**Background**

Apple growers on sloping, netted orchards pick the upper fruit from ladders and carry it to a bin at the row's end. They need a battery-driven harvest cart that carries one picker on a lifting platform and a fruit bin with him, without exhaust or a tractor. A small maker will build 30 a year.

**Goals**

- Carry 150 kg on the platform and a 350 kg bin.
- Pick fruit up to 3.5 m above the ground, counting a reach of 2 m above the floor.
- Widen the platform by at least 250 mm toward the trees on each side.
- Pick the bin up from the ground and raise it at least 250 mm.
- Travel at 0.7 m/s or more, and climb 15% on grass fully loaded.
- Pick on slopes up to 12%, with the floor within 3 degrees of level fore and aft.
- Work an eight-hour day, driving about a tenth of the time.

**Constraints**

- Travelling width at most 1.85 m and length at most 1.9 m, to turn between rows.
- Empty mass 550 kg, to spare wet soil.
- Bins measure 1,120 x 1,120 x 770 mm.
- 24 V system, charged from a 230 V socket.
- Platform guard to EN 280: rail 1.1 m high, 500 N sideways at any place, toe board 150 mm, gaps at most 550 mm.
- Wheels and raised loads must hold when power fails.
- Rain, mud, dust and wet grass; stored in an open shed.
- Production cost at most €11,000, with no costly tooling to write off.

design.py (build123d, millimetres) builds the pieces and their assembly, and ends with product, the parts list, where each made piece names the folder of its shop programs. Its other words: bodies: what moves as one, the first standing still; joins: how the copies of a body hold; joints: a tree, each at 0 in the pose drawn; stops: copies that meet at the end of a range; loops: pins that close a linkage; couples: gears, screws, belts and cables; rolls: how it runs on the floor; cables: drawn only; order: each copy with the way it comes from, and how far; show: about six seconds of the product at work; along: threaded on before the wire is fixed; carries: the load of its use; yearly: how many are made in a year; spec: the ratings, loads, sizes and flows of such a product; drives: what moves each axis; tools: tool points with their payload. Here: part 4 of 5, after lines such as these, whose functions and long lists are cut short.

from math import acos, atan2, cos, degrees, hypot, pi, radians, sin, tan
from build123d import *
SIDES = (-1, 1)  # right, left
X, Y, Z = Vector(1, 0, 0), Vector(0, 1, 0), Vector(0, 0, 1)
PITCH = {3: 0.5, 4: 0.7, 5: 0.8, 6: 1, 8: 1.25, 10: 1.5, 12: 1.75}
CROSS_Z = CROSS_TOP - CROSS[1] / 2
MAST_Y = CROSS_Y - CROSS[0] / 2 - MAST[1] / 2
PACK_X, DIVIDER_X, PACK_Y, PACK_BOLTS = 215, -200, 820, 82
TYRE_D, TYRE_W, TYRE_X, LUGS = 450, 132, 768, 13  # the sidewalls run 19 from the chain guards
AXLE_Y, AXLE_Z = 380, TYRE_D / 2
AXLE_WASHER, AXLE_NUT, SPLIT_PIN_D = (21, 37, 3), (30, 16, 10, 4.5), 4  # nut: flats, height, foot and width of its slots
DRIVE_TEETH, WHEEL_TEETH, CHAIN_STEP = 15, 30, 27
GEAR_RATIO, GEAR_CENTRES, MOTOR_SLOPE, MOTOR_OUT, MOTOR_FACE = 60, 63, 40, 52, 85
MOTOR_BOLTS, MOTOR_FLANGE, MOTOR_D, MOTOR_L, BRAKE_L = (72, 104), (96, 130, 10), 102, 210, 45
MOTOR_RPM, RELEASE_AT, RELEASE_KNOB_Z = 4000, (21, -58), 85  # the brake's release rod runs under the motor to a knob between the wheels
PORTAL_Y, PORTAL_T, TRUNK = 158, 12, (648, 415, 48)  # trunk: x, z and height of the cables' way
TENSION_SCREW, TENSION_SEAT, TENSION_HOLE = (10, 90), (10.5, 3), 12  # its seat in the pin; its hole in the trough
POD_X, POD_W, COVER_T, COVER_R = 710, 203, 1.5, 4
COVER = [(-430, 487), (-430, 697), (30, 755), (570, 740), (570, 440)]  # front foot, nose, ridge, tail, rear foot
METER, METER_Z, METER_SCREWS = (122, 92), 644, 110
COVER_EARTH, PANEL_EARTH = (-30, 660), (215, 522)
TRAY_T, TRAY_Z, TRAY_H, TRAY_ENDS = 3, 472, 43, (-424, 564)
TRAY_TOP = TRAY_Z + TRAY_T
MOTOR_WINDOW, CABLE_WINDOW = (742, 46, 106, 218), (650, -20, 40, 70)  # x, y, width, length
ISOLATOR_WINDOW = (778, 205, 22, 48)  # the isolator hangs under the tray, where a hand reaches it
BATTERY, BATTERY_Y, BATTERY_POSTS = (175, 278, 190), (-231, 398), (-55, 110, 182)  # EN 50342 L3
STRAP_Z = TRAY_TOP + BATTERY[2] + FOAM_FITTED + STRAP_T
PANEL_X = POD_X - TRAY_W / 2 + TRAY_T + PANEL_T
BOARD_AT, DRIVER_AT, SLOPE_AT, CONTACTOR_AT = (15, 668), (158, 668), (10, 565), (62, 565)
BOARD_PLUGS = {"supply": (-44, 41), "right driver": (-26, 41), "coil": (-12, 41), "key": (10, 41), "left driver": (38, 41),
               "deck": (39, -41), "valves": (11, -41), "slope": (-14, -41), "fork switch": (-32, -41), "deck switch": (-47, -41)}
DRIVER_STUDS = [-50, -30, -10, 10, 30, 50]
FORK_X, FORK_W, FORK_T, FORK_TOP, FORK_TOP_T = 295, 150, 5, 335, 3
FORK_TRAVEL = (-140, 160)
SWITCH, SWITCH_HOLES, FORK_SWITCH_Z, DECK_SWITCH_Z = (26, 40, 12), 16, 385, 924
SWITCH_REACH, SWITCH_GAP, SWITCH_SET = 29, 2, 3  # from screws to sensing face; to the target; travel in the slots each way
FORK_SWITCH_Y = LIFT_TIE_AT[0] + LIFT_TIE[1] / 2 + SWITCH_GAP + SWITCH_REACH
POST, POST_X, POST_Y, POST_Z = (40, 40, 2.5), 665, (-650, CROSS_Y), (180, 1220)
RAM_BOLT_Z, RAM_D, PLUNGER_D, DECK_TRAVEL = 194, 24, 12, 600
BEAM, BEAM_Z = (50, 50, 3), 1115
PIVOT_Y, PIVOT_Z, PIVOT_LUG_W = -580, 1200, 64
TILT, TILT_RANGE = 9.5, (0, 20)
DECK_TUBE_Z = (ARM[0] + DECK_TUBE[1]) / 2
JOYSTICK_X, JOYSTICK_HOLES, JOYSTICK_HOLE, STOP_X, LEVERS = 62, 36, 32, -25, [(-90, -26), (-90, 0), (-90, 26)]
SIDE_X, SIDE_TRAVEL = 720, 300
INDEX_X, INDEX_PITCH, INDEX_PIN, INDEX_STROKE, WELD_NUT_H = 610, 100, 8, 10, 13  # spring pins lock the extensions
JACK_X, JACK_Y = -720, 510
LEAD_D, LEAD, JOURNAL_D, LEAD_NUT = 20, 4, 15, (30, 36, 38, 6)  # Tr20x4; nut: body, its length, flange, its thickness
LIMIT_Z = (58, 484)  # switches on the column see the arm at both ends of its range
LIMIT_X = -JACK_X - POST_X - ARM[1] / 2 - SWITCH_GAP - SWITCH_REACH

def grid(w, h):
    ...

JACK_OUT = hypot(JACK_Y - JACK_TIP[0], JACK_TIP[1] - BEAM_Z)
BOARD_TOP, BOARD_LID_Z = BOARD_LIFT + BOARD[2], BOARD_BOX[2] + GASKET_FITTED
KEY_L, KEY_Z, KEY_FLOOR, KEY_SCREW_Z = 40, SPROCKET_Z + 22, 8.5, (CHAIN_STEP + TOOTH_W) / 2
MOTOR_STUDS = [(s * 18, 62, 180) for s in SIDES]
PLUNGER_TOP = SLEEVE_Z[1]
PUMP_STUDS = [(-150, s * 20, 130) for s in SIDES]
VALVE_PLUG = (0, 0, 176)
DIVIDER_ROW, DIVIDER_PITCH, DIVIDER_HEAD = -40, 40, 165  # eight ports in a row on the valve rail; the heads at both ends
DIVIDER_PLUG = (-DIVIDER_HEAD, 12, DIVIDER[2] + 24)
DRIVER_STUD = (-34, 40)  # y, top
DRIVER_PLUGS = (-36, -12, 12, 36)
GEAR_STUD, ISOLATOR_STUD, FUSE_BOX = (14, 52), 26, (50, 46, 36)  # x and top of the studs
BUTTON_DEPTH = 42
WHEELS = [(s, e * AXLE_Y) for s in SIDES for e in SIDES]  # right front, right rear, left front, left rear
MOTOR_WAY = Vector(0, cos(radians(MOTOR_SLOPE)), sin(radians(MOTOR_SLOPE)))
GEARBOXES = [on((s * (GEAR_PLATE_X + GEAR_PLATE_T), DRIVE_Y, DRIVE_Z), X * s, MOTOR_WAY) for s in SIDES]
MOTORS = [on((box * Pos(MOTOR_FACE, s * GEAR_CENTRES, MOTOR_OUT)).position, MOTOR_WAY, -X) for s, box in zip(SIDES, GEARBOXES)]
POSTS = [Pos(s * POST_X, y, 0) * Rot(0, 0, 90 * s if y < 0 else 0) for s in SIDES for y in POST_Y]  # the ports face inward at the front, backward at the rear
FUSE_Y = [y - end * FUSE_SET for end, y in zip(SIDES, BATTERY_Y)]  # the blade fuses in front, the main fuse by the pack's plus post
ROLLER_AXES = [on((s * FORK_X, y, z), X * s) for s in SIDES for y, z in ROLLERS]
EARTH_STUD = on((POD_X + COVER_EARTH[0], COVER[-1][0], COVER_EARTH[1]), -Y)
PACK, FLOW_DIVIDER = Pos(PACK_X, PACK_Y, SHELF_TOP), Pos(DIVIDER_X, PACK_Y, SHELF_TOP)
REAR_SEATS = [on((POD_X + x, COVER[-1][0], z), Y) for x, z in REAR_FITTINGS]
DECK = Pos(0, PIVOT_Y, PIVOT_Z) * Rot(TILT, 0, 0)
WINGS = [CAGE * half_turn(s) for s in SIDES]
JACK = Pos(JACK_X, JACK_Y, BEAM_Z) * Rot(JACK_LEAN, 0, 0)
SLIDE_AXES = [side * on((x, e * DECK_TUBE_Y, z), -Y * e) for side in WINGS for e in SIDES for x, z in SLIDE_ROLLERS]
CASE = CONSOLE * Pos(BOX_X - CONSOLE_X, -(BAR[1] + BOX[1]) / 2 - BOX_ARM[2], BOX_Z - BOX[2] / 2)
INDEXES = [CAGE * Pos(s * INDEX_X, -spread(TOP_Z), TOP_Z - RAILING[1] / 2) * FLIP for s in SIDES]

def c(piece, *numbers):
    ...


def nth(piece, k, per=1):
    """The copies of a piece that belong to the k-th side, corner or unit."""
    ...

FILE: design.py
def each(k, *pieces):
    return [name for piece in pieces for name in (nth(piece, k) if isinstance(piece, str) else nth(piece[0], k, piece[1]))]


def spot(place, *point):
    return list((place * Pos(*point)).position)


def heading(place, *way):
    return list((place * Pos(*way)).position - place.position)


def made(material, finish, *names):
    return {name: {"folder": name.lower().replace(" ", "_").replace("-", "_"), "material": material, "finish": finish} for name in names}


def standard(size, *names):
    return {name: {"bought": size} for name in names}


def bought(title, material, finish, grams, **more):
    return {"bought": title, "material": material, "finish": finish, "grams": grams, **more}


def thread(d, start, end, pitch=None, male=False):
    return {"male": male, "d": d, "pitch": pitch or PITCH[d], "from": list(start), "to": list(end)}


S355, S235, DC01 = "structural steel S355", "mild steel S235", "steel DC01"
ZINC, BLACK, MAGENTA, GREY = "zinc steel", "#17181a paint", "#d650b8 paint", "#c4c7ca paint"
GEARBOX = "right-angle hypoid gearbox 60:1, size 063, 25 mm output, 330 N m peak"
BRAKE_MOTOR = "permanent-magnet brake motor 24 V 1350 W 4000 rpm, 6.3 N m peak, with 4 N m spring brake, hand release and Hall encoder"
JACK_MOTOR = "worm gear motor 24 V 160 W 250 rpm 6 N m, sealed hollow output, with Hall encoder and terminals for two limit switches"
DECK_RAM = "double-acting hydraulic cylinder 20/12 x 600, 210 bar, built to length, two side ports in its foot, with hose-burst valve"
FORK_RAM = "hydraulic cylinder 40/20 x 300, 160 bar, with breather and hose-burst valve"
INDEX = "spring-loaded indexing plunger M16x1.5, 8 mm pin, with rest position"
LEAD_SET = "stainless lead screw Tr20x4 with bronze nut, safety nut with grease nipple, and pinned thrust and stop collars, ends machined"
WHEEL, THRUST_SET = "wheel 5.00-8 with lugged tyre, 4 x 100, 400 kg", "thrust ball bearing 51102 15x28x9"
BIG_BEARING, SMALL_BEARING = "taper roller bearing 32008 X 40x68x19", "taper roller bearing 30205 25x52x16.25"
WIDE_BEARING, TRACK_BEARING = "double-row ball bearing 3205-2RS 25x52x20.6", "ball bearing track roller LR202-2RS 15x40x11"
GRIT_TAPE, COVER_RUBBER = "self-adhesive anti-slip grit tape R13, 100 wide", "rubber grommet 6x9 for 1.5 mm sheet"


def motor_threads(s):
    return [thread(8, (MOTOR_FACE, s * (GEAR_CENTRES + y), MOTOR_OUT + z), (MOTOR_FACE - 10, s * (GEAR_CENTRES + y), MOTOR_OUT + z)) for z, y in grid(*MOTOR_BOLTS)]


def foot_threads(depth):
    return [thread(10, (0, s * PACK_BOLTS / 2, 0), (0, s * PACK_BOLTS / 2, depth)) for s in SIDES]


BUTTON_THREAD = [thread(22, (0, 0, 0), (0, 0, -14), 1, True)]
PIECES = {
    **made(S355, ZINC, "Cross member", "Side rail", "Axle", "Mast", "Pad", "Portal", "Gearbox plate", "Gearbox stay", "Shelf", "Rail cap", "Cross cap", "Knee",
           "Fork side", "Fork top", "Fork collar", "Fork tie", "Lift tie", "Rod lug", "Sprocket spacer", "Roller spacer", "Tension bridge"),
    **made(S235, ZINC, "Right tray", "Left tray", "Panel", "Battery strap"),
    **made("wear steel 450 HB", "steel", "Wear strip"),
    **made("steel C45", ZINC, "Hub", "Roller", "Roller pin", "Cylinder pin", "Pivot pin", "Slider pin", "Slide pin", "Slide bush", "Nut carrier"),
    **made("acetal (POM)", "black plastic", "Chain slider", "Jack cap"),
    **made("PA12", "black plastic", "Guide shoe", "Guide collar", "Board box", "Board lid"),
    **made(DC01, MAGENTA, "Right cover", "Left cover", "Outer wall", "Inner wall", "Toe board"),
    **made(S355, BLACK, "Ladder pole", "Barrel lug", "Foot plate", "Gusset", "Post", "Inner post", "Sleeve", "Sleeve cap", "Right beam", "Left beam", "Pivot lug",
           "Pivot boss", "Jack boss", "Right arm", "Left arm", "Deck tube", "Torque tube", "Torque cap", "Lower upright", "Upper upright", "Long rail", "Index rail", "Strut",
           "Box arm", "Slide tube", "Side upright", "Side mid rail", "Side top rail", "Inner rail", "End rail", "Jack foot", "Jack column", "Peg"),
    **{name: {"folder": "upper_upright", "material": S355, "finish": BLACK} for name in ("Side upper upright", "Console bar")},
    **{name: {"folder": "tab", "material": S355, "finish": BLACK} for name in ("Cable eye", "Switch flag")},
    "Cover rest": {"folder": "tab", "material": S355, "finish": MAGENTA},
    **made(S235, BLACK, "Floor", "Extension floor", "Wing", "Front weight"),
    **made(DC01, BLACK, "Tool tray", "Tool tray side", "Right-hand hood", "Left-hand hood", "Middle hood", "Chain trough"),
    **made(DC01, GREY, "Control box", "Control box end", "Control lid"),
    **made("stainless steel 304", "stainless steel", "Lower rung", "Upper rung"),
    **made("FR4", "green plastic", "Logic board"),

    **standard("ISO4017 M12x20", "Wheel bolt"),
    **standard("ISO10642 M5x10", "Wear strip screw"),
    **standard("ISO4017 M10x20", "Keeper screw", "Foot screw"),
    **standard("ISO4017 M10x16", "Pack screw", "Divider screw"),
    **standard("ISO4017 M10x65", "Weight bolt"),
    **standard("ISO4017 M10x25", "Slider screw"),
    **standard("ISO7380 M10x50", "Long sprocket screw"),
    **standard("ISO7380 M10x25", "Short sprocket screw"),
    **standard("ISO7380 M8x25", "Plunger screw"),
    **standard("ISO7380 M8x12", "Cover stud"),
    **standard("ISO7380 M6x10", "Strap screw"),
    **standard("ISO7380 M6x14", "Outer cover screw", "Inner cover screw"),
    **standard("ISO7380 M6x8", "Toe board screw"),
    **standard("STUD M6x16", "Box stud"),
    **standard("STUD M4x12", "Sensor stud", "Earth stud", "Fuse stud"),
    **standard("ISO4762 M8x20", "Gearbox screw", "Motor screw"),
    **standard("ISO4762 M8x25", "Stop screw"),
    **standard("ISO4762 M8x50", "Cylinder bolt"),
    **standard("ISO4762 M6x70", "Jack motor screw"),
    **standard("ISO4762 M4x8", "Driver screw", "Switchgear screw", "Isolator screw", "Slope sensor screw"),
    **standard("ISO7045 M4x16", "Meter screw"),
    **standard("ISO7045 M4x12", "Jack cap screw"),
    **standard("ISO7045 M4x10", "Joystick screw"),
    **standard("ISO7045 M4x8", "Lid screw"),
    **standard("ISO7045 M4x6", "Guard screw", "Earth screw"),
    **standard("ISO7045 M3x16", "Switch screw", "Board screw"),
    **standard("ISO7045 M3x8", "Charger screw"),
    **standard("ISO4026 M4x4", "Shoe screw", "Collar screw"),
    **standard("ISO4026 M6x12", "Key screw"),
    **standard("ISO4026 M6x5", "Carrier screw"),
    **standard("ISO4032 M10", "Tension nut"),
    **standard("ISO7040 M10", "Weight nut"),
    **standard("ISO7040 M8", "Cylinder nut", "Stop nut", "Cover stud nut"),
    **standard("ISO7040 M6", "Box nut"),
    **standard("ISO10511 M4", "Sensor nut", "Meter nut", "Earth nut", "Fuse nut"),
    **standard("ISO7089 M3", "Switch washer"),
    **standard("ISO4035 M16x1.5", "Gland nut"),
    **standard("ISO7089 M10", "Foot washer", "Slider washer"),
    **standard("GLAND M16", "Gland"),
    **standard("ISO7089 M20", "Axle washer"),

    "Inboard bearing inner ring": bought(BIG_BEARING, "steel", "steel", 190),
    "Inboard bearing outer ring": bought(BIG_BEARING, "steel", "steel", 85),
    "Outboard bearing inner ring": bought(SMALL_BEARING, "steel", "steel", 100),
    "Outboard bearing outer ring": bought(SMALL_BEARING, "steel", "steel", 50),
    "Hub seal": bought("rotary shaft seal DIN 3760 48x68x10 NBR", "rubber NBR", "black rubber", 24),
    "Thrust seal": bought("rotary shaft seal DIN 3760 25x35x7 NBR", "rubber NBR", "black rubber", 5),
    "Axle nut": bought("slotted nut DIN 979 M20x1.5", "steel", ZINC, 45, threads=[thread(20, (0, 0, 0), (0, 0, AXLE_NUT[1]), 1.5)]),
    "Tension screw": bought("socket set screw DIN 913 M10x90", "steel", ZINC, 46, threads=[thread(10, (0, 0, 0), (0, 0, -TENSION_SCREW[1]), male=True)]),
    "Split pin": bought("split pin ISO 1234 4x36", "steel", ZINC, 3.5),
    "Roller shim": bought("shim ring DIN 988 25x35x1.5", "steel", "steel", 5.5),
    "Eye bolt": bought("eye bolt DIN 580 M8", "steel", BLACK, 55, threads=[thread(8, (0, 0, 0), (0, 0, -13), male=True)]),
    "Roller bearing inner ring": bought(WIDE_BEARING, "steel", "steel", 65),
    "Roller bearing outer ring": bought(WIDE_BEARING, "steel", "steel", 115),
    "Slide roller inner ring": bought(TRACK_BEARING, "steel", "steel", 18),
    "Slide roller": bought(TRACK_BEARING, "steel", "steel", 52),
    "Thrust bearing housing washer": bought(THRUST_SET, "steel", "steel", 12),
    "Thrust bearing shaft washer": bought(THRUST_SET, "steel", "steel", 12),
    "Pivot bush": bought("sintered bronze bush 20x24x20", "bronze", "bronze", 19),
    "Jack bush": bought("sintered bronze bush 20x24x20", "bronze", "bronze", 19),
    "Keeper washer": bought("washer ISO 7094 M10", "steel", ZINC, 19),
    "Weld nut": bought("weld nut DIN 929 M16x1.5", "steel", BLACK, 29, threads=[thread(16, (0, 0, 0), (0, 0, WELD_NUT_H), 1.5)]),
    "Tray nut": bought("weld nut DIN 929 M6", "steel", ZINC, 3, threads=[thread(6, (0, 0, 0), (0, 0, 5))]),
    "Index body": bought(INDEX, "steel", ZINC, 28, threads=[thread(16, (0, 0, WELD_NUT_H), (0, 0, 0), 1.5, True)]),
    "Index pin": bought(INDEX, "steel", "black plastic", 30),
    "Key": bought("parallel key DIN 6885 A 8x7x40", "steel", "steel", 17),
    "Hub cap": bought("rubber hub cap for a 52 bore", "rubber", "black rubber", 18),
    "Rail plug": bought("tube plug 30x30 for 1.5 mm wall", "HDPE", "black plastic", 5),
    "Slide plug": bought("tube plug 40x30 for 3 mm wall", "HDPE", "black plastic", 8),
    "Pole plug": bought("tube plug 40x40 for 4 mm wall", "HDPE", "black plastic", 8),
    "Mast plug": bought("tube plug 60x60", "HDPE", "black plastic", 14),
    "Arm plug": bought("tube plug 50x40", "HDPE", "black plastic", 9),
    "Rim": bought(WHEEL, "steel", "#3a3a3e paint", 3200),
    "Tyre": bought(WHEEL, "rubber", "#3b3633 rubber", 5000),
    "Wheel sprocket": bought("plate wheel sprocket 10B-1, 30 teeth, bored 85", "steel", "blackened steel", 800),
    "Drive sprocket": bought("double sprocket for two 10B-1 chains, 15 teeth, bore 25 with keyway", "steel", "blackened steel", 870,
                             threads=[thread(6, (27.5, 0, KEY_SCREW_Z), (15.8, 0, KEY_SCREW_Z))]),
    "Front chain": bought("roller chain 10B-1, 66 links, closed by a rivet link", "steel", "blackened steel", 1000),
    "Rear chain": bought("roller chain 10B-1, 78 links, closed by a rivet link", "steel", "blackened steel", 1180),
    "Right gearbox": bought(GEARBOX, "aluminium", "aluminium", 4400, threads=motor_threads(-1)),
    "Left gearbox": bought(GEARBOX, "aluminium", "aluminium", 4400, threads=motor_threads(1)),
    "Gearbox output": bought(GEARBOX, "steel", "steel", 1900),
    "Gearbox input": bought(GEARBOX, "steel", "steel", 450),
    "Motor": bought(BRAKE_MOTOR, "steel", BLACK, 6000),
    "Motor rotor": bought(BRAKE_MOTOR, "steel", "steel", 3500),
    "Brake": bought(BRAKE_MOTOR, "steel", ZINC, 1500),
    "Brake release": bought(BRAKE_MOTOR, "steel", "red plastic", 40),
    "Encoder": bought(BRAKE_MOTOR, "PA6", "black plastic", 60),
    "Lead screw": bought(LEAD_SET, "stainless steel 304", "stainless steel", 1260),
    "Lead nut": bought(LEAD_SET, "bronze", "bronze", 150),
    "Safety nut": bought(LEAD_SET, "bronze", "bronze", 140),
    "Jack motor": bought(JACK_MOTOR, "aluminium", "#2e3033 paint", 2400),
    "Jack motor output": bought(JACK_MOTOR, "steel", "steel", 160),
    "Deck cylinder": bought(DECK_RAM, "steel", BLACK, 1700),
    "Deck cylinder plunger": bought(DECK_RAM, "steel", "chrome", 650, threads=[thread(8, (0, 0, PLUNGER_TOP), (0, 0, PLUNGER_TOP - 20))]),
    "Fork cylinder": bought(FORK_RAM, "steel", BLACK, 3100),
    "Fork cylinder rod": bought(FORK_RAM, "steel", "chrome", 1450),
    "Power pack": bought("hydraulic power pack 24 V 800 W, 3 l/min, with a raising and a lowering seat valve for each of two lines, relieved at 70 and 110 bar, hand release and terminal boots",
                         "aluminium", BLACK, 11000, threads=foot_threads(20)),
    "Flow divider": bought("piston flow divider 4 x 0.2 l, 210 bar, with end-of-stroke levelling valves, section reliefs at 180 bar, a gallery for the four rod sides, "
                           "stroke sensor 5 V and pressure transducer 160 bar 5 V",
                           "steel", BLACK, 8000, threads=foot_threads(14)),
    "Battery": bought("AGM deep-cycle battery 12 V 70 Ah, EN 50342 L3, with terminal covers", "PP", "#2b2d30 plastic", 21000),
    "Motor driver": bought("two-channel regenerative motor driver 24 V 2 x 150 A peak, with current limits, enable, limit and encoder inputs and brake output", "aluminium", "aluminium", 900),
    "Contactor": bought("contactor 24 V 200 A, with auxiliary contact and terminal boots", "PA6", "black plastic", 400),
    "Fuse": bought("fuse holder with 150 A strip fuse and terminal boots", "PA6", "black plastic", 120),
    "Fuse box": bought("sealed box for three separate blade fuses, 5, 10 and 20 A, lid on top", "PA6", "black plastic", 70),
    "Isolator": bought("battery isolator switch 200 A, IP67, with terminal boots", "PA6", "red plastic", 180),
    "Charger": bought("sealed class II battery charger, 230 V in, two outputs of 24 V 6 A, with drive interlock", "aluminium", "aluminium", 1200),
    "Meter": bought("battery meter 24 V with key switch", "ABS", "#8d948f plastic", 220),
    "Stop button": bought("emergency stop button 22 mm, two break contacts 24 V 6 A, IP65", "PA6", "red plastic", 50, threads=BUTTON_THREAD),
    "Horn": bought("panel buzzer 22 mm, 24 V 30 mA, 90 dB, IP65", "PA6", "black plastic", 25, threads=BUTTON_THREAD),
    "Mains inlet": bought("panel inlet 230 V 10 A, three poles, IP67", "PA6", "black plastic", 30, threads=BUTTON_THREAD),
    "Ring nut": bought("ring nut M22x1", "PA6", "black plastic", 3, threads=[thread(22, (0, 0, 0), (0, 0, 6), 1)]),
    "Lever switch": bought("lever switch (on)-off-(on) 24 V 10 A, IP65", "PA6", "chrome", 25, threads=[thread(12, (0, 0, 11), (0, 0, 0), 0.75, True)]),
    "Lever nut": bought("panel nut M12x0.75", "brass", "chrome", 1.4, threads=[thread(12, (0, 0, 0), (0, 0, 3), 0.75)]),
    "Joystick": bought("two-axis Hall joystick 0.5 to 4.5 V, with centre switch and dead-man trigger, IP65", "PA6", "black plastic", 120,
                       threads=[thread(4, (x, y, 0), (x, y, -10)) for x, y in grid(JOYSTICK_HOLES, JOYSTICK_HOLES)]),
    "Tilt sensor": bought("tilt sensor 5 V", "PA6", "black plastic", 60),
    "Slope sensor": bought("two-axis tilt sensor 5 V for an upright wall, with limit contact 24 V 1 A, IP67", "PA6", "black plastic", 80),
    "Terminal strip": bought("spring terminal strip, 20 ways, 24 V 6 A", "PA6", "grey plastic", 20),
    "Proximity switch": bought("inductive proximity switch 24 V, 4 mm range, make and break outputs, 40x26x12", "PA6", "black plastic", 40),
    "Edge trim": bought("rubber grommet 40x70 for 3 mm sheet", "rubber", "black rubber", 5),
    "Hose grommet": bought("rubber grommet 11x20 for 4 mm sheet", "rubber", "black rubber", 3),
    "Lead grommet": bought("rubber membrane grommet 11 for 3 mm wall, cables 3 to 8, IP67", "rubber", "black rubber", 0.6),
    "Outer cover grommet": bought(COVER_RUBBER, "rubber", "black rubber", 0.5),
    "Inner cover grommet": bought(COVER_RUBBER, "rubber", "black rubber", 0.5),
    "Floor tape": bought(GRIT_TAPE, "PVC", "#202122 rubber", 90),
    "Extension tape": bought(GRIT_TAPE, "PVC", "#202122 rubber", 30),
    "Board gasket": bought("self-adhesive EPDM foam tape, 3x1.5", "foam", "black rubber", 0.4),
    "Lid gasket": bought("self-adhesive EPDM foam tape, 1.5 thick", "foam", "black rubber", 2),
    "Strap foam": bought("self-adhesive EPDM foam tape, 30x6", "foam", "black rubber", 6),
}

JOINS, BODIES = [], {"chassis": ["Cross member-1"]}


def join(how, first, second):
    """Pairs the two lists; a single copy pairs with all of the other list."""
    count = max(len(first), len(second))
    JOINS.extend([a, b, how] for a, b in zip(first * (count // len(first)), second * (count // len(second))))


def put(copies, way=None, travel=60):
    return {"put": copies, "from": list(way), "travel": travel} if way is not None else {"put": copies}


def aside(name, steps, way, travel):
    """Built on the bench, then brought in as one."""
    return [{"group": name, "steps": steps}, put(["@" + name], way, travel)]


DECK_UP, DECK_BACK, JACK_UP = Vector(*heading(DECK, 0, 0, 1)), Vector(*heading(DECK, 0, 1, 0)), Vector(*heading(JACK, 0, 0, 1))
CASE_UP, CASE_BACK = Vector(*heading(CASE, 0, 0, 1)), Vector(*heading(CASE, 0, 1, 0))
NAMED_SIDES = list(zip((0, 1), SIDES, ("right", "left")))
WHEEL_NAMES = [f"{side} {end} wheel" for side in ("right", "left") for end in ("front", "rear")]
ROLLER_NAMES = [f"{side} {level} roller" for side in ("right", "left") for level in ("lower", "upper")]
SLIDE_ROLLER_NAMES = [f"{side} slide roller {k}" for side in ("right", "left") for k in range(1, 5)]

# Chassis weldment; all welds are MIG fillets
frame_steps = [put(["Cross member-1"]), put(nth("Mast", 0, 2), -Y), put(["Pad-5"], Z), put(["Shelf-1"], Y), put(["Cross cap-1"], -X), put(["Cross cap-2"], X)]
join("weld", ["Cross member-1"], [*nth("Side rail", 0, 2), *nth("Mast", 0, 2), *each(0, ("Cross cap", 2), ("Knee", 4)), "Pad-5", "Shelf-1"])
for k, s, side in NAMED_SIDES:
    pan = c(f"{side.title()} tray", 1)
    join("weld", nth("Side rail", k), each(k, ("Axle", 2), ("Rail cap", 2), ("Pad", 2), ("Portal", 2), ("Knee", 2), ("Tension bridge", 2), "Gearbox stay"))
    join("weld", nth("Gearbox plate", k), each(k, ("Portal", 2), ("Tension bridge", 2), "Gearbox stay"))
    join("weld", pan, each(k, ("Portal", 2), "Gearbox plate", "Panel", ("Tray nut", 7)))
    nuts = nth("Tray nut", k, 7)
    tray_steps = [put(pan), put(nuts[:4], -Z), put(nuts[4:6], X * s, 20), put(nuts[6:], X * -s, 20)]
    frame_steps += aside(f"{side} pod frame", [
        put(nth("Side rail", k)), put(nth("Axle", k, 2), X * s), put(nth("Rail cap", 2 * k), -Y), put(nth("Rail cap", 2 * k + 1), Y),
        put(each(k, ("Pad", 2), ("Portal", 2), ("Tension bridge", 2), "Gearbox stay"), X * s), put(nth("Gearbox plate", k), X * s, 130),
        *aside(f"{side} tray", tray_steps, Z, 60), put(nth("Panel", k), Z)], Z, 60)
    frame_steps.append(put(nth("Knee", k, 2), X * -s))


# Wheel ends and drives
drive_steps, wheel_steps = [], []
for k, (s, y) in enumerate(WHEELS):
    out, front = X * s, y < 0
    screws = nth("Long sprocket screw" if front else "Short sprocket screw", k // 2, 4)
    spacer = nth("Sprocket spacer", k // 2) if front else []
    inboard, outboard = [each(k, f"{where} bearing inner ring", f"{where} bearing outer ring") for where in ("Inboard", "Outboard")]
    BODIES[WHEEL_NAMES[k]] = [*each(k, "Hub", "Hub seal", "Hub cap", "Wheel sprocket", "Rim", "Tyre", ("Wheel bolt", 4)), inboard[1], outboard[1], *screws, *spacer]
    join("press", nth("Hub", k), [inboard[1], outboard[1], *each(k, "Hub seal", "Hub cap")])
    hub_steps = [put(nth("Hub", k)), put(inboard, -out), put(nth("Hub seal", k), -out), put(outboard, out),
                 *([put(spacer, -out)] if front else []), put(nth("Wheel sprocket", k), -out), put(screws, -out)]
    drive_steps += [{"group": f"tensioner {k + 1}", "steps": [put(nth("Slider pin", k)), put(nth("Chain slider", k), out)]},
                    {"put": [f"@tensioner {k + 1}"], "path": [list(Y * (-100 if front else 100)), list(out * 120)]},
                    put(nth("Tension screw", k), -Z, 100), put(nth("Tension nut", k), -Z, 70), put(nth("Slider washer", k), out), put(nth("Slider screw", k), out),
                    *aside(f"{WHEEL_NAMES[k]} hub", hub_steps, out, 180), put(nth("Axle washer", k), out), put(nth("Axle nut", k), out), put(nth("Split pin", k), Y),
                    put(nth("Hub cap", k), out)]
    wheel_steps += [put(each(k, "Rim", "Tyre"), out, 200), put(nth("Wheel bolt", k, 4), out, 140)]
for k, s, side in NAMED_SIDES:
    out = X * s
    BODIES[f"{side} drive shaft"] = each(k, "Gearbox output", "Key", "Drive sprocket", "Key screw")
    BODIES[f"{side} rotor"] = each(k, "Motor rotor", "Gearbox input")
    drive_steps += [
        *aside(f"{side} gearbox", [put([f"{side.title()} gearbox-1", *each(k, "Gearbox output", "Gearbox input")]), put(nth("Key", k), MOTOR_WAY, 20),
                                   put(nth("Drive sprocket", k), -out), put(nth("Key screw", k), MOTOR_WAY, 30)], out, 200),
        put(nth("Gearbox screw", k, 4), out, 130), put(each(k, "Motor", "Motor rotor", "Brake", "Brake release", "Encoder"), MOTOR_WAY, 330),
        put(nth("Motor screw", k, 4), MOTOR_WAY, 330),
        {"put": nth("Front chain", k), "in_place": "opened"}, {"put": nth("Rear chain", k), "in_place": "opened"},
        *[{"put": nth(name, k), "path": [list(Z * 45), list(out * 18), list(Y * (20 * s * hand)), list(out * 200)]}
          for hand, name in zip(SIDES, ("Right-hand hood", "Left-hand hood"))],
        put(nth("Middle hood", k), -out, 100), {"put": nth("Chain trough", k), "path": [list(Z * -92), list(out * -120)]},
        put(nth("Guard screw", k, 10)[:6], Z, 20), put(nth("Guard screw", k, 10)[6:], -Z, 20),
        put(nth("Isolator", k), -Z, 30), put(nth("Isolator screw", k, 2), -Z, 20)]

# Fork frame, ladder and fork cylinder
fork_weldment = [*nth("Fork side", 0, 4), *each(0, ("Fork top", 2), ("Fork collar", 2), ("Rod lug", 2), "Fork tie", "Lift tie")]
BODIES["forks"] = [*fork_weldment, "Fork cylinder rod-1", "Cylinder pin-1",
                   *each(0, ("Roller pin", 4), ("Roller spacer", 12), ("Roller shim", 8), ("Roller bearing inner ring", 8), ("Keeper washer", 5), ("Keeper screw", 5))]
for k in (0, 1):
    join("weld", nth("Fork top", k), nth("Fork side", k, 2))
    join("weld", nth("Fork collar", k), nth("Fork side", k, 2))
    join("weld", nth("Fork side", k + 1), ["Fork tie-1", "Lift tie-1"])
join("weld", ["Lift tie-1"], nth("Rod lug", 0, 2))
fork_steps = [step for k in range(4) for step in (put(nth("Wear strip", k), Y * SIDES[k % 2]), put(nth("Wear strip screw", k, 2), Y * SIDES[k % 2]))]
fork_steps += aside("fork frame", [
    put(["Fork side-2"]), put(["Fork tie-1", "Lift tie-1"], X), put(["Fork side-3"], X), put(nth("Rod lug", 0, 2), Z),
    put(nth("Fork top", 0, 2), Z), put(c("Fork side", 1, 4), -Z, 260), put(nth("Fork collar", 0, 2), -Y)], Z, 620)
for k, name in enumerate(ROLLER_NAMES):
    out = X * SIDES[k // 2]
    rings = [each(2 * k + j, "Roller bearing inner ring", "Roller bearing outer ring") for j in (0, 1)]
    BODIES[name] = each(k, "Roller", ("Roller bearing outer ring", 2))
    join("press", nth("Roller", k), nth("Roller bearing outer ring", k, 2))
    fork_steps += [
        *aside(name, [put(nth("Roller", k)), put(rings[0], out), put(nth("Roller spacer", 3 * k), -out), put(rings[1], -out),
                      put(nth("Roller spacer", 3 * k + 1), out), put(nth("Roller spacer", 3 * k + 2), -out),
                      put(nth("Roller shim", 2 * k), out), put(nth("Roller shim", 2 * k + 1), -out)], Y if k % 2 else -Z, 130),
        put(nth("Roller pin", k), out, 160), put(nth("Keeper washer", k), -out), put(nth("Keeper screw", k), -out)]
join("weld", ["Ladder pole-1"], ["Foot plate-3", *nth("Peg", 0, 4), *nth("Barrel lug", 0, 2)])
join("press", ["Ladder pole-1", *nth("Mast", 0, 2)], ["Pole plug-1", *nth("Mast plug", 0, 2)])
fork_steps += [
    put(nth("Mast plug", 0, 2), Z),
    *aside("ladder", [put(["Foot plate-3"]), put(["Ladder pole-1"], Z), put([*nth("Peg", 0, 2), "Barrel lug-1"], -X), put([*nth("Peg", 1, 2), "Barrel lug-2"], X),
                      put(["Pole plug-1"], Z), put(["Proximity switch-2"], X), put(nth("Switch washer", 1, 2), X), put(nth("Switch screw", 1, 2), X)], Z, 400),
    put(nth("Foot washer", 4, 4), Z), put(nth("Foot screw", 4, 4), Z), put(["Fork cylinder-1", "Fork cylinder rod-1"], -Y, 100),
    put(nth("Cylinder pin", 0, 2), -X, 70), put(c("Keeper washer", 5, 6), X), put(c("Keeper screw", 5, 6), X),
    put(["Power pack-1", "Flow divider-1"], Z), put(each(0, ("Pack screw", 2), ("Divider screw", 2)), -Z, 30)]

# Posts and side frames
post_steps, leg_steps, guide_steps = [], [], []
POST_FRONTS = [Vector(*heading(place, 0, -1, 0)) for place in POSTS]
for k, ((s, y), front) in enumerate(zip(WHEELS, POST_FRONTS)):
    foot = nth("Gusset" if y < 0 else "Foot plate", k // 2)
    join("weld", nth("Post", k), foot)
    join("weld", nth("Inner post", k), nth("Sleeve cap", k))
    join("weld", nth("Sleeve", k), [*nth("Sleeve cap", k), f"{'Right' if s < 0 else 'Left'} beam-1"])
    join("glue", each(k, "Shoe screw", "Collar screw"), each(k, "Inner post", "Post"))  # pegs for the guides, set in threadlocker
    post_steps += [
        *aside(f"post {k + 1}", [put(foot), put(nth("Post", k), X * s), put(each(k, "Deck cylinder", "Deck cylinder plunger"), Z, 1060),
                                 put(nth("Cylinder bolt", k), front), put(nth("Cylinder nut", k), -front)], X * s, 100),
        put(nth("Foot washer", k, 4), X * s), put(nth("Foot screw", k, 4), X * s)]
    if y < 0:
        post_steps += [*aside(f"weight {k // 2 + 1}", [put(nth("Front weight", k // 2)), put(nth("Eye bolt", k // 2), Z)], X * s, 100),
                       put(nth("Weight bolt", k // 2, 2), X * s, 80), put(nth("Weight nut", k // 2, 2), X * -s)]
    leg_steps.append(aside(f"inner post {k + 1}", [put(nth("Sleeve cap", k)), put(nth("Inner post", k), -Z)], Z, 1010))
    guide_steps.append([put(nth("Guide collar", k), -Z, 1010), put(nth("Guide shoe", k), -Z), put(nth("Shoe screw", k), front)])
BODIES["side frames"] = ["Right beam-1", "Left beam-1", "Jack boss-1", "Switch flag-1", *c("Keeper washer", 7, 8), *c("Keeper screw", 7, 8), *each(
    0, ("Cable eye", 2), ("Pivot pin", 2), ("Jack bush", 2), *[(piece, 4) for piece in ("Sleeve", "Sleeve cap", "Plunger screw", "Pivot lug", "Inner post", "Guide shoe",
                                                                     "Shoe screw", "Deck cylinder plunger")])]
join("weld", ["Jack boss-1", "Jack boss-2", "Switch flag-1"], ["Right beam-1", "Right arm-1", "Sleeve-2"])
join("weld", nth("Cable eye", 0, 3), ["Right beam-1", "Right beam-1", "Right arm-1"])
for k, s, side in NAMED_SIDES:
    beam, fore, aft = c(f"{side.title()} beam", 1), 2 * k, 2 * k + 1
    join("weld", beam, nth("Pivot lug", k, 2))
    join("press", nth("Jack boss", k), nth("Jack bush", k, 2))
    fittings = [put(["Switch flag-1"], -Y), put(nth("Cable eye", 0, 2), -Z), put(["Jack boss-1"], -X), put(["Jack bush-1"], -X), put(["Jack bush-2"], X)] if s < 0 else []
    post_steps += [*aside(f"{side} side frame", [
        put(beam), put(nth("Sleeve", fore), -Y), put(nth("Sleeve", aft), Y), *leg_steps[fore], *leg_steps[aft],
        put(nth("Pivot lug", fore), -X), put(nth("Pivot lug", aft), X), *fittings, *guide_steps[fore], *guide_steps[aft]], Z, 1010),
        *[put(nth("Collar screw", j), POST_FRONTS[j], 20) for j in (fore, aft)], put(nth("Plunger screw", k, 2), Z)]
post_steps += [put(["Proximity switch-1"], -Y), put(nth("Switch washer", 0, 2), -Y), put(nth("Switch screw", 0, 2), -Y)]

# Batteries, switchgear and covers
pod_steps, cover_steps = [], []
for k, s, side in NAMED_SIDES:
    out, wrap = X * s, c(f"{side.title()} cover", 1)
    join("weld", wrap, each(k, "Outer wall", "Inner wall"))
    join("weld", nth("Inner wall", k), nth("Cover rest", 2 * k, 2))
    join("weld", nth("Outer wall", k), nth("Cover rest", 2 * k + 1, 2))
    pod_steps += [put(nth("Edge trim", k), Z), put(nth("Edge trim", k + 2), out, 15), put(nth("Hose grommet", 2 * k, 2), -Y), put(nth("Hose grommet", 2 * k + 1, 2), Y),
                  put(each(k, "Motor driver", "Contactor"), Z, 220), put(each(k, ("Driver screw", 4), ("Switchgear screw", 2)), out, 20)]
    fittings = [put(nth("Cover stud", 0, 2), -Y), put(nth("Cover stud nut", 0, 2), Y)] if s < 0 else [
        put(["Meter-1"], -Y), put(nth("Meter screw", 0, 2), -Y), put([*nth("Meter nut", 0, 2), "Stop button-1", "Mains inlet-1", "Earth stud-1"], Y),
        put([*c("Ring nut", 1, 2), "Earth nut-1"], -Y)]
    walls = [step for j, (wall, way) in enumerate((("Inner wall", -out), ("Outer wall", out)))
             for step in aside(f"{side} {wall.lower()}", [put(nth(wall, k)), put(nth("Cover rest", 2 * k + j, 2), -way)], way, 60)]
    cover_steps += [{"group": f"{side} cover", "steps": [put(wrap), *walls, *fittings, put(nth("Outer cover grommet", k), out, 15), put(nth("Inner cover grommet", k, 2), -out, 15)]},
                    {"put": [f"@{side} cover"], "path": [list(Z * 260), list(out * -260)]},
                    put(nth("Outer cover screw", k), out), put(nth("Inner cover screw", k, 2), -out)]
pod_steps += [put(["Board box-1", "Slope sensor-1"], -X), put(["Logic board-1", *nth("Slope sensor screw", 0, 2)], -X),
              *aside("board lid", [put(["Board lid-1"]), put(["Board gasket-1"], X), put(nth("Lead grommet", 0, len(BOARD_PLUGS)), -X, 15)], -X, 60),
              put(nth("Board screw", 0, 4), -X), put(["Charger-1"], X), put([*nth("Charger screw", 0, 4), "Earth screw-1"], X)]
join("glue", ["Board lid-1"], ["Board gasket-1"])
join("press", ["Left cover-1"], ["Earth stud-1"])
join("glue", nth("Battery strap", 0, 4), nth("Strap foam", 0, 4))
battery_steps = [put(nth("Battery", 0, 4), Z, 260)]
for k in range(4):
    join("press", nth("Battery strap", k), nth("Fuse stud", k, 2))
    battery_steps += aside(f"strap {k + 1}", [put(nth("Battery strap", k)), put(nth("Fuse stud", k, 2), -Z), put(nth("Strap foam", k), -Z),
                                              put(nth("Fuse" if k % 2 else "Fuse box", k // 2), Z), put(nth("Fuse nut", k, 2), Z)], Z, 260)
battery_steps.append(put(nth("Strap screw", 0, 8), Z, 260))

# Deck
arms, rails = ["Right arm-1", "Left arm-1"], [("Long rail-1", "Index rail-1"), ("Long rail-2", "Long rail-3")]
for k, (mid, top) in enumerate(rails):
    join("weld", nth("Deck tube", k), [*arms, *nth("Lower upright", k, 2), "Floor-1"])
    join("weld", [mid], each(k, ("Lower upright", 2), ("Upper upright", 2)))
    join("weld", [top], nth("Upper upright", k, 2))
    join("weld", arms[k:k + 1], each(k, "Pivot boss", "Strut"))
    join("weld", nth("Strut", k), nth("Lower upright", k))
    join("press", nth("Pivot boss", k), nth("Pivot bush", k, 2))
    join("press", arms[k:k + 1], nth("Arm plug", k, 2))
join("weld", ["Torque tube-1"], [*arms, "Floor-1", *nth("Torque cap", 0, 2)])
join("weld", ["Console bar-1"], [*rails[1], "Box arm-1"])
join("weld", ["Index rail-1"], nth("Weld nut", 0, 2))
join("weld", ["Tool tray-1"], nth("Tool tray side", 0, 2))

join("weld", ["Long rail-2"], ["Tool tray side-1"])
join("weld", ["Control box-1"], nth("Control box end", 0, 2))
join("press", ["Control box-1"], each(0, ("Box stud", 2), ("Sensor stud", 4)))
join("glue", ["Control lid-1"], ["Lid gasket-1"])
join("glue", ["Floor-1"], nth("Floor tape", 0, 4))
deck_weldment = [
    put(["Torque tube-1"]), put(["Torque cap-1"], -X), put(["Torque cap-2"], X), put(arms, -DECK_UP), put(nth("Deck tube", 0, 2), DECK_UP),
    put([*nth("Pivot boss", 0, 2), "Jack boss-2"], -X), put(["Floor-1"], DECK_UP), put(nth("Lower upright", 0, 4), DECK_UP), put(nth("Strut", 0, 2), -DECK_BACK),
    put(c("Long rail", 1, 2), DECK_UP), put([*nth("Upper upright", 0, 4), "Console bar-1"], DECK_UP), put(["Index rail-1", "Long rail-3"], DECK_UP),
    put(["Box arm-1"], -CASE_BACK), put(["Cable eye-3"], X),
    put(nth("Weld nut", 0, 2), -DECK_UP), *aside("tool tray", [put(["Tool tray-1"]), put(["Tool tray side-1"], -DECK_BACK), put(["Tool tray side-2"], DECK_BACK)], DECK_BACK, 60),
    put([*c("Pivot bush", 1, 3), "Jack bush-3"], -X), put([*c("Pivot bush", 2, 4), "Jack bush-4"], X),
    put(c("Arm plug", 1, 3), -DECK_BACK), put(c("Arm plug", 2, 4), DECK_BACK), put(nth("Floor tape", 0, 4), DECK_UP, 150)]
control_steps = [
    *aside("control box", [put(["Control box-1"]), put(nth("Box stud", 0, 2), -CASE_BACK, 20), put(nth("Sensor stud", 0, 4), -CASE_UP),
                           put(["Control box end-1"], -X), put(["Control box end-2"], X), put(["Gland-1"], -CASE_UP),
                           put(["Gland nut-1", "Tilt sensor-1", "Terminal strip-1"], CASE_UP, 100),
                           put(nth("Sensor nut", 0, 4), CASE_UP, 100)], -CASE_BACK, 60),
    put(nth("Box nut", 0, 2), CASE_BACK),
    {"group": "control lid", "steps": [put(["Control lid-1"]), put(["Lid gasket-1"], -CASE_UP), put(["Joystick-1", *nth("Lever switch", 0, 3)], -CASE_UP, 110),
                                       put(["Stop button-2", "Horn-1", *each(0, ("Joystick screw", 4), ("Lever nut", 3))], CASE_UP), put(c("Ring nut", 3, 4), -CASE_UP)]},
    {"put": ["@control lid"], "path": [list(CASE_UP * 48), list(CASE_BACK * -150)]}, put(nth("Lid screw", 0, 2), -X), put(nth("Lid screw", 1, 2), X)]
BODIES["deck"] = [*arms, "Jack boss-2", "Cable eye-3", "Stop button-2", *c("Ring nut", 3, 4), *c("Jack bush", 3, 4), *each(
    0, "Floor", "Index rail", "Console bar", "Box arm", "Tool tray", "Control box", "Control lid", "Lid gasket", "Gland", "Gland nut", "Tilt sensor", "Terminal strip", "Joystick",
    "Horn", "Torque tube",
    *[(piece, 2) for piece in ("Deck tube", "Torque cap", "Pivot boss", "Strut", "Weld nut", "Index body", "Tool tray side", "Control box end", "Box stud", "Box nut")],
    *[(piece, 3) for piece in ("Long rail", "Lever switch", "Lever nut")],
    *[(piece, 4) for piece in ("Pivot bush", "Arm plug", "Lower upright", "Upper upright", "Lid screw", "Joystick screw", "Sensor stud", "Sensor nut", "Floor tape")])]
deck_steps = [*aside("deck", deck_weldment, Z, 300), put(["Pivot pin-1"], -X, 80), put(["Pivot pin-2"], X, 80),
              put(["Keeper washer-7"], X), put(["Keeper screw-7"], X), put(["Keeper washer-8"], -X), put(["Keeper screw-8"], -X)]

# Side extensions
side_steps = []
for k, s, side in NAMED_SIDES:
    out, back = X * s, DECK_BACK * s
    BODIES[f"{side} extension"] = each(k, "Side mid rail", "Side top rail", "Lower rung", "Upper rung", "End rail", "Extension floor", "Stop screw", "Stop nut", "Toe board",
                                       ("Toe board screw", 3), ("Extension tape", 3), *[(piece, 4) for piece in ("Inner rail", "Rail plug", "Slide pin", "Slide bush", "Slide roller inner ring")],
                                       *[(piece, 2) for piece in ("Slide tube", "Slide plug", "Side upright", "Side upper upright", "Wing")])
    BODIES[f"{side} index pin"] = nth("Index pin", k)
    BODIES.update({SLIDE_ROLLER_NAMES[j]: nth("Slide roller", j) for j in range(4 * k, 4 * k + 4)})
    side_rails = each(k, "Side mid rail", "Side top rail")
    for j in (2 * k, 2 * k + 1):
        join("weld", nth("Side upright", j), [*nth("Slide tube", j), *each(k, "Lower rung", "Upper rung", "Side mid rail", "End rail")])
        join("weld", nth("Side upper upright", j), side_rails)
        join("weld", nth("Inner rail", j, 2), side_rails)
        join("press", nth("Rail plug", j, 2), side_rails)
        join("press", nth("Slide tube", j), each(j, "Slide plug", ("Slide pin", 2), ("Slide bush", 2)))
    join("weld", nth("End rail", k), each(k, "Extension floor", ("Wing", 2)))
    join("glue", nth("Extension floor", k), nth("Extension tape", k, 3))
    side_steps += [*aside(f"{side} extension", [
        put(side_rails[:1]), put(nth("Side upright", k, 2), -DECK_UP), put(nth("Side upper upright", k, 2), DECK_UP), put(side_rails[1:], DECK_UP),
        put(each(k, "Lower rung", "Upper rung"), out), put(nth("Slide tube", k, 2), -DECK_UP), put(nth("Inner rail", k, 4), -out), put(nth("End rail", k), out),
        put(nth("Extension floor", k), -out), put(nth("Wing", 2 * k), -back), put(nth("Wing", 2 * k + 1), back),
        put(nth("Rail plug", 2 * k, 2), -back), put(nth("Rail plug", 2 * k + 1, 2), back), put(each(k, ("Slide plug", 2), "Toe board"), out),
        put(nth("Slide bush", 2 * k, 2), back, 30), put(nth("Slide bush", 2 * k + 1, 2), -back, 30),
        *[put(each(j, "Slide roller inner ring", "Slide roller"), -DECK_UP) for j in range(4 * k, 4 * k + 4)],
        put(nth("Slide pin", 2 * k, 2), -back), put(nth("Slide pin", 2 * k + 1, 2), back), put(nth("Toe board screw", k, 3), out),
        put(nth("Extension tape", k, 3), DECK_UP, 150)], out, 680),
        {"put": nth("Stop screw", k), "path": [list(back * -40), list(DECK_UP * 300)]}, {"put": nth("Stop nut", k), "path": [list(back * 30), list(DECK_UP * 300)]},
        put(each(k, "Index body", "Index pin"), -DECK_UP, 30)]

# Levelling jack
BODIES["jack column"] = ["Keeper washer-9", "Keeper screw-9", *each(1, ("Proximity switch", 2), ("Switch washer", 4), ("Switch screw", 4)),
                         *each(0, "Jack foot", "Jack column", "Thrust bearing housing washer", "Thrust seal", "Jack cap", "Jack motor", ("Jack cap screw", 2), ("Jack motor screw", 4))]
BODIES["jack screw"] = each(0, "Lead screw", "Thrust bearing shaft washer", "Jack motor output")
BODIES["jack nut"] = ["Keeper washer-10", "Keeper screw-10", *each(0, "Nut carrier", "Lead nut", "Safety nut", "Carrier screw")]
join("weld", ["Jack foot-1"], ["Jack column-1"])
join("press", ["Lead screw-1", "Jack foot-1"], ["Thrust bearing shaft washer-1", "Thrust seal-1"])
jack_steps = [*aside("jack", [
    put(["Jack foot-1"]), put(["Jack column-1"], JACK_UP),
    put(["Thrust bearing housing washer-1", "Thrust bearing shaft washer-1"], JACK_UP, 540), put(["Thrust seal-1"], JACK_UP, 540),
    *aside("jack spindle", [put(["Lead screw-1", "Lead nut-1", "Safety nut-1"]), put(["Nut carrier-1"], JACK_UP, 300), put(["Carrier screw-1"], -X)], JACK_UP, 600),
    put(["Jack cap-1"], JACK_UP), put(["Jack cap screw-1"], heading(JACK, 0, -1, 0)), put(["Jack cap screw-2"], heading(JACK, 0, 1, 0)),
    *[put(nth(name, 1, count), heading(JACK, 0, -1, 0)) for name, count in (("Proximity switch", 2), ("Switch washer", 4), ("Switch screw", 4))],
    put(["Jack motor-1", "Jack motor output-1"], -JACK_UP), put(nth("Jack motor screw", 0, 4), -JACK_UP, 80)], -X, 150),
    put(c("Keeper washer", 9, 10), X), put(c("Keeper screw", 9, 10), X)]

RATIO = WHEEL_TEETH / DRIVE_TEETH
WHEEL_SPEED = MOTOR_RPM * 6 / GEAR_RATIO / RATIO
JOINTS = [
    *[{"name": name, "type": "hinge", "on": "chassis", "moves": name, "at": [s * TYRE_X, y, AXLE_Z], "axis": list(X)} for name, (s, y) in zip(WHEEL_NAMES, WHEELS)],
    *[{"name": f"{side} drive shaft", "type": "hinge", "on": "chassis", "moves": f"{side} drive shaft", "at": spot(GEARBOXES[k], 0, 0, 0), "axis": list(X)} for k, s, side in NAMED_SIDES],
    *[{"name": f"{side} rotor", "type": "hinge", "on": "chassis", "moves": f"{side} rotor", "at": spot(MOTORS[k], 0, 0, 0), "axis": list(MOTOR_WAY)} for k, s, side in NAMED_SIDES],
    {"name": "fork lift", "type": "slide", "on": "chassis", "moves": "forks", "at": [0, MAST_Y, FORK_TOP], "axis": list(Z), "range": list(FORK_TRAVEL)},
    *[{"name": name, "type": "hinge", "on": "forks", "moves": name, "at": spot(axis, 0, 0, 0), "axis": list(X)} for name, axis in zip(ROLLER_NAMES, ROLLER_AXES)],
    {"name": "deck lift", "type": "slide", "on": "chassis", "moves": "side frames", "at": [-POST_X, POST_Y[0], POST_Z[1]], "axis": list(Z), "range": [0, DECK_TRAVEL]},
    {"name": "deck tilt", "type": "hinge", "on": "side frames", "moves": "deck", "at": [0, PIVOT_Y, PIVOT_Z], "axis": list(X), "range": [a - TILT for a in TILT_RANGE]},
    {"name": "jack swing", "type": "hinge", "on": "side frames", "moves": "jack column", "at": [-POST_X, JACK_Y, BEAM_Z], "axis": list(X)},
    {"name": "jack travel", "type": "slide", "on": "jack column", "moves": "jack nut", "at": spot(JACK, 0, 0, JACK_OUT), "axis": list(JACK_UP)},
    {"name": "jack screw", "type": "hinge", "on": "jack column", "moves": "jack screw", "at": spot(JACK, 0, 0, 0), "axis": list(JACK_UP)},
    *[{"name": f"{side} extension", "type": "slide", "on": "deck", "moves": f"{side} extension", "at": spot(WINGS[k], POST_X, 0, DECK_TUBE_Z), "axis": list(X * s),
       "range": [0, SIDE_TRAVEL], "after": {f"{side} index pin": INDEX_STROKE}, "holds_by": [f"Index pin-{k + 1}", f"Inner rail-{4 + 2 * k}"]} for k, s, side in NAMED_SIDES],
    *[{"name": name, "type": "hinge", "on": f"{name.split()[0]} extension", "moves": name, "at": spot(axis, 0, 0, 0), "axis": list(DECK_BACK)}
      for name, axis in zip(SLIDE_ROLLER_NAMES, SLIDE_AXES)],
    *[{"name": f"{side} index pin", "type": "slide", "on": "deck", "moves": f"{side} index pin", "at": spot(INDEXES[k], 0, 0, 0), "axis": list(-DECK_UP),
       "range": [0, INDEX_STROKE], "holds_by": each(k, "Index body", "Index pin")} for k, s, side in NAMED_SIDES],
]
COUPLES = [
    *[couple for k, s, side in NAMED_SIDES for couple in (
        {"follows": f"{side} drive shaft", "drive": f"{side} front wheel", "between": [f"Drive sprocket-{k + 1}", f"Wheel sprocket-{2 * k + 1}"], "belt": f"Front chain-{k + 1}"},
        {"follows": f"{side} rear wheel", "drive": f"{side} drive shaft", "between": [f"Wheel sprocket-{2 * k + 2}", f"Drive sprocket-{k + 1}"], "belt": f"Rear chain-{k + 1}"},
        {"follows": f"{side} rotor", "drive": f"{side} drive shaft", "ratio": GEAR_RATIO, "between": each(k, "Gearbox input", "Gearbox output"), "unit": True})],
    *[{"follows": name, "drive": "fork lift", "between": [f"Roller-{k + 1}", f"Wear strip-{k + 1}"], "friction": True} for k, name in enumerate(ROLLER_NAMES)],
    *[{"follows": name, "drive": f"{name.split()[0]} extension", "between": [f"Slide roller-{k + 1}", f"Deck tube-{2 if k in (0, 1, 6, 7) else 1}"], "friction": True}
      for k, name in enumerate(SLIDE_ROLLER_NAMES)],
    {"follows": "jack screw", "drive": "jack travel", "ratio": -360 / LEAD, "between": ["Lead screw-1", "Lead nut-1"], "unit": True},
]


# Cables and hoses. Inside the pods

RED, DARK, PALE, EARTH = "red rubber", "black rubber", "grey plastic", "#7fb23a plastic"
HEAVY, MOTOR_LEAD, DECK_LEAD, MULTI, SINGLE, THIN, HOSE = 9, 8, 8, 5, 4, 3, 9  # 25 mm2, 16 mm2, sheathed cables, 4 mm2, leads, DN4 hose


def run(d, corners, body="chassis", place=Location()):
    """Straight from corner to corner, with bends of a little over three diameters."""
    points = [(place * Pos(*p)).position for p in corners]
    ways = [(b - a).normalized() for a, b in zip(points, points[1:])]
    stations = [(points[0], ways[0])]
    for p, u, v in zip(points[1:], ways, ways[1:]):
        lead = 3.2 * d * tan(radians(u.get_angle(v) / 2))
        stations += [(p - u * lead, u), (p + v * lead, v)]
    return [[body, list(p), list(way)] for p, way in (*stations, (points[-1], ways[-1]))]


def station(body, point, way, place=Location()):
    return [body, spot(place, *point), list(Vector(*heading(place, *way)).normalized())]


def cable(d, finish, through):
    return {"d": d, "finish": finish, "through": through}


def wire(d, finish, *corners):
    return cable(d, finish, run(d, corners))


def at_side(s, *corners):
    return [(s * x, y, z) for x, y, z in corners]


def battery_post(s, k, end):
    """The posts lie outboard in the right pod and inboard in the left; the front one is plus."""
    return POD_X + s * BATTERY_POSTS[0], BATTERY_Y[k] + end * BATTERY_POSTS[1], TRAY_TOP + BATTERY[2] + 4


def isolator_stud(end, z):
    return ISOLATOR_WINDOW[0] - 5, ISOLATOR_WINDOW[1] + end * GEAR_STUD[0], z


def gear_stud(at, end, dx=-4, dy=0, dz=0):
    return PANEL_X + GEAR_STUD[1] + dx, at[0] + end * GEAR_STUD[0] + dy, at[1] - 10 + dz


def outward(terminal, x):
    """A terminal on the panel, and the corner straight out from it."""
    return terminal, (x, *terminal[1:])


def driver_stud(k, x):
    return outward((PANEL_X + DRIVER_STUD[1], DRIVER_AT[0] + DRIVER_STUDS[k], DRIVER_AT[1] + DRIVER_STUD[0]), x)


def driver_plug(k, x):
    return outward((PANEL_X + DRIVER_STUD[1], DRIVER_AT[0] + DRIVER_PLUGS[k], DRIVER_AT[1] + 36), x)


def board_plug(name, x, dy=0):
    return outward((PANEL_X + BOARD_TOP + 7, BOARD_AT[0] - BOARD_PLUGS[name][0] + dy, BOARD_AT[1] + BOARD_PLUGS[name][1]), x)


def blade_fuse(amps, end, y):
    """A terminal of the fuse box, and the corner behind it; the lower row is toward the supply."""
    x, z = POD_X + 14 * (5, 10, 20).index(amps) - 14, STRAP_Z + 20 + 6 * end
    return (x, FUSE_Y[0] + FUSE_BOX[1] / 2, z), (x, y, z)


def fuse_stud(s, end, dx=0, dy=0):
    """The main fuse's; the first is the nearer to the battery's post."""
    return POD_X + s * (end * GEAR_STUD[0] + dx), FUSE_Y[1] - 10 + dy, STRAP_Z + GEAR_STUD[1] - 6


def contactor_plug(k, x):
    """Coil, and the two ends of the auxiliary contact."""
    return outward((PANEL_X + GEAR_STUD[1], CONTACTOR_AT[0] + 5 * k - 5, CONTACTOR_AT[1] + 16), x)


def on_motor(*points):
    return [spot(MOTORS[1], *p) for p in points]


def trunk(lane, to_y=600):
    """Down through the tray's grommet, then through the portals' notches."""
    x, y, z = TRUNK[0] + lane[0], CABLE_WINDOW[1] + lane[1], TRUNK[1] + lane[2]
    return (x, y, TRAY_TOP + 30), (x, y, z), (x, to_y + lane[1], z)


def crossing(lane, right, left):
    """From pod to pod through the cross member."""
    *_, (x, y, _) = way = trunk(lane)
    way = (*way, (x, y, CROSS_Z + lane[2]), (x, y + 68, CROSS_Z + lane[2]))
    return *at_side(-1, *right, *way), *(*left, *way)[::-1]


CABLES = []
for s in SIDES:
    CABLES += [wire(d, finish, *at_side(s, *corners)) for d, finish, *corners in (
        (HEAVY, DARK, battery_post(s, 0, -1), (792, -280, 700), (792, 450, 692), battery_post(s, 1, 1)),
        (HEAVY, RED, battery_post(s, 1, -1), (*battery_post(s, 1, -1)[:2], fuse_stud(s, -1)[2]), fuse_stud(s, -1, -3.5, -3.5)),
        (HEAVY, RED, fuse_stud(s, 1, dy=-5), fuse_stud(s, 1, dy=-88), (773, 240, 600), isolator_stud(1, TRAY_Z + ISOLATOR_STUD)),
        (HEAVY, RED, isolator_stud(-1, 482), (678, 191, 482), (678, 76, 482), gear_stud(CONTACTOR_AT, 1, dz=-5)),
        (HEAVY, RED, *outward(gear_stud(CONTACTOR_AT, -1, 0), 701), *driver_stud(0, 701)[::-1]),
        (HEAVY, DARK, battery_post(s, 0, 1), *([(694, -80, 694)] if s > 0 else [(760, -40, 694), (694, 50, 694)]), (694, 128, 694), *driver_stud(1, 694)[::-1]),
        (SINGLE, RED, *blade_fuse(10, -1, -86), (700, 20, 528), (686, 96, 528), gear_stud(CONTACTOR_AT, 1, dx=8, dy=24), gear_stud(CONTACTOR_AT, 1, dy=5)),
        (MOTOR_LEAD, RED, *driver_stud(2, 724), *on_motor((18, 160, 180), MOTOR_STUDS[1])),
        (MOTOR_LEAD, DARK, *driver_stud(3, 760), *on_motor((-18, 160, 180), MOTOR_STUDS[0])),
        (THIN, PALE, *driver_plug(2, 708), (710, 80, 660), *contactor_plug(2, 684)[::-1]),
        (THIN, PALE, *contactor_plug(1, 692), (742, 70, 616), *on_motor((0, 80, MOTOR_L + 10), (0, 49, MOTOR_L + 10))),
        (MULTI, PALE, *driver_plug(3, 742), *on_motor((0, 0, MOTOR_L + BRAKE_L + 45), (0, 0, MOTOR_L + BRAKE_L + 20))))]

TO_MINUS = [(battery_post(-1, 0, 1), (775, -76, 680), (775, -76, 560), (638, -76, 560)), (battery_post(1, 0, 1), (655, -70, 692), (655, -70, 580))]
METER_BACK = [(POD_X + x, COVER[0][0] + 30, METER_Z + 31) for x in (-10, 10, 24)]
CHARGER_FACE, SLOPE_FACE = PANEL_X + 46, PANEL_X + 20
CABLES += [
    wire(HEAVY, DARK, *crossing((-10, -10, -10), *TO_MINUS)),
    wire(THIN, RED, *crossing((10, 10, 10), (*blade_fuse(10, 1, -66), (714, -24, 620), (712, -24, 560), (674, -10, 520)), (*outward((CHARGER_FACE, -10, 628), 676), (676, -10, 560)))),
    wire(MULTI, PALE, *crossing((0, 0, 0), (*board_plug("key", 672), (672, -12, 600)), (METER_BACK[0], (700, -380, 675), (680, -300, 700), (678, -50, 712), (678, -50, 590)))),
    wire(MULTI, PALE, *crossing((17, 20, 0), (*board_plug("left driver", 682), (686, -4, 590)), (*driver_plug(0, 682), (682, 0, 704), (682, 0, 590)))),
    *[wire(d, finish, *at_side(-1, *corners)) for d, finish, *corners in (
        (SINGLE, RED, *blade_fuse(5, -1, -86), (692, 20, 521), (686, 102, 521), gear_stud(CONTACTOR_AT, 1, dx=2, dy=32), gear_stud(CONTACTOR_AT, 1, dx=-9, dy=5)),
        (THIN, RED, *board_plug("supply", 676, -2), (676, 57, 732), (696, -60, 724), *blade_fuse(5, 1, -110)[::-1]),
        (THIN, DARK, *board_plug("supply", 666, 2), (670, 100, 680), *driver_stud(1, 674)[::-1]),
        (MULTI, PALE, *board_plug("right driver", 686), *driver_plug(0, 686)[::-1]),
        (THIN, PALE, *board_plug("coil", 684), *contactor_plug(0, 684)[::-1]),
        (MULTI, PALE, *board_plug("slope", 672), *outward((SLOPE_FACE, SLOPE_AT[0] + 12, SLOPE_AT[1] + 8), 668)[::-1]),
        (SINGLE, RED, *driver_stud(4, 680), (680, 188, 662), (680, 100, 662), (716, 0, 662), (716, -64, 668), *blade_fuse(20, -1, -110)[::-1]),
        (THIN, PALE, *board_plug("deck switch", 666), (660, 24, 598), (646, 2, 530), *trunk((-14, 22, 2), 642), (POST_X, 664, 520), (POST_X, 664, DECK_SWITCH_Z - 11)),
        (THIN, PALE, *board_plug("fork switch", 664), (646, 8, 596), (644, -10, 540), *trunk((-10, 10, 10), 600), (600, 765, 360), (-26, 765, 360), (-26, 715, FORK_SWITCH_Z),
         (-26, FORK_SWITCH_Y + 11, FORK_SWITCH_Z)))],
    wire(MULTI, PALE, *at_side(-1, *board_plug("valves", 670), *trunk((10, -10, -10), 600), (590, PACK_Y + 12, 400)), spot(FLOW_DIVIDER, *DIVIDER_PLUG[:2], 160), spot(FLOW_DIVIDER, *DIVIDER_PLUG)),
    wire(MULTI, PALE, spot(FLOW_DIVIDER, *DIVIDER_PLUG), spot(FLOW_DIVIDER, 6 - DIVIDER_HEAD, 0, 152), spot(PACK, -110, 0, 152), spot(PACK, 0, 0, 229), spot(PACK, *VALVE_PLUG)),
    *[wire(MOTOR_LEAD, finish, *driver_stud(k, 686), (*way, 512), *trunk(lane, 590), (590, PACK_Y + y, 385), spot(PACK, x, y, 214), spot(PACK, x, y, z))
      for finish, k, way, lane, (x, y, z) in ((RED, 4, (688, 164), (10, -10, -10), PUMP_STUDS[1]), (DARK, 5, (684, 222), (-10, 10, 10), PUMP_STUDS[0]))],
    *[wire(MULTI, PALE, (x, *METER_BACK[0][1:]), (x, -380, 675), (x, -300, 700), (x, *spot(REAR_SEATS[0], 0, 0, -BUTTON_DEPTH)[1:])) for x in (745, 755)],
    wire(THIN, PALE, METER_BACK[1], (720, -380, 675), (741, -300, 678), (741, -60, 678), *contactor_plug(0, 688)[::-1]),
    wire(THIN, PALE, METER_BACK[2], (734, -380, 675), (746, -300, 678), (746, -60, 678), *outward((CHARGER_FACE, -25, 708), 716)[::-1]),
    wire(7, DARK, spot(REAR_SEATS[1], 0, 0, -BUTTON_DEPTH), (680, 480, 700), (668, 400, 734), (668, 260, 734), (705, 130, 724), (705, 55, 724), (CHARGER_FACE, 55, 712)),
    wire(THIN, RED, *outward((CHARGER_FACE, 55, 628), 700), *blade_fuse(10, 1, -66)[::-1]),
    wire(THIN, DARK, (645, -39, 690), (645, -100, 690), (*battery_post(1, 0, 1)[:2], TRAY_TOP + BATTERY[2] + 1)),
    wire(THIN, EARTH, spot(REAR_SEATS[1], 0, 0, -BUTTON_DEPTH), (690, 500, 690), (690, 546, 682), spot(EARTH_STUD, 0, 0, 12)),
    wire(THIN, EARTH, spot(EARTH_STUD, 0, 0, 12), (668, 544, 690), (630, 500, 690), (630, 250, 690), (636, 250, PANEL_EARTH[1]), (636, *PANEL_EARTH), (PANEL_X + 3, *PANEL_EARTH)),
    *[cable(THIN, DARK, run(THIN, [(LIMIT_X + SWITCH_REACH - SWITCH[1], -31, z), (x, -31, z), (x, -31, 36), (x, -48, 20), (x - 14, -48, -56), (x - 14, -30, -62)], "jack column", JACK))
      for x, z in zip((-18, -22), LIMIT_Z)],
]
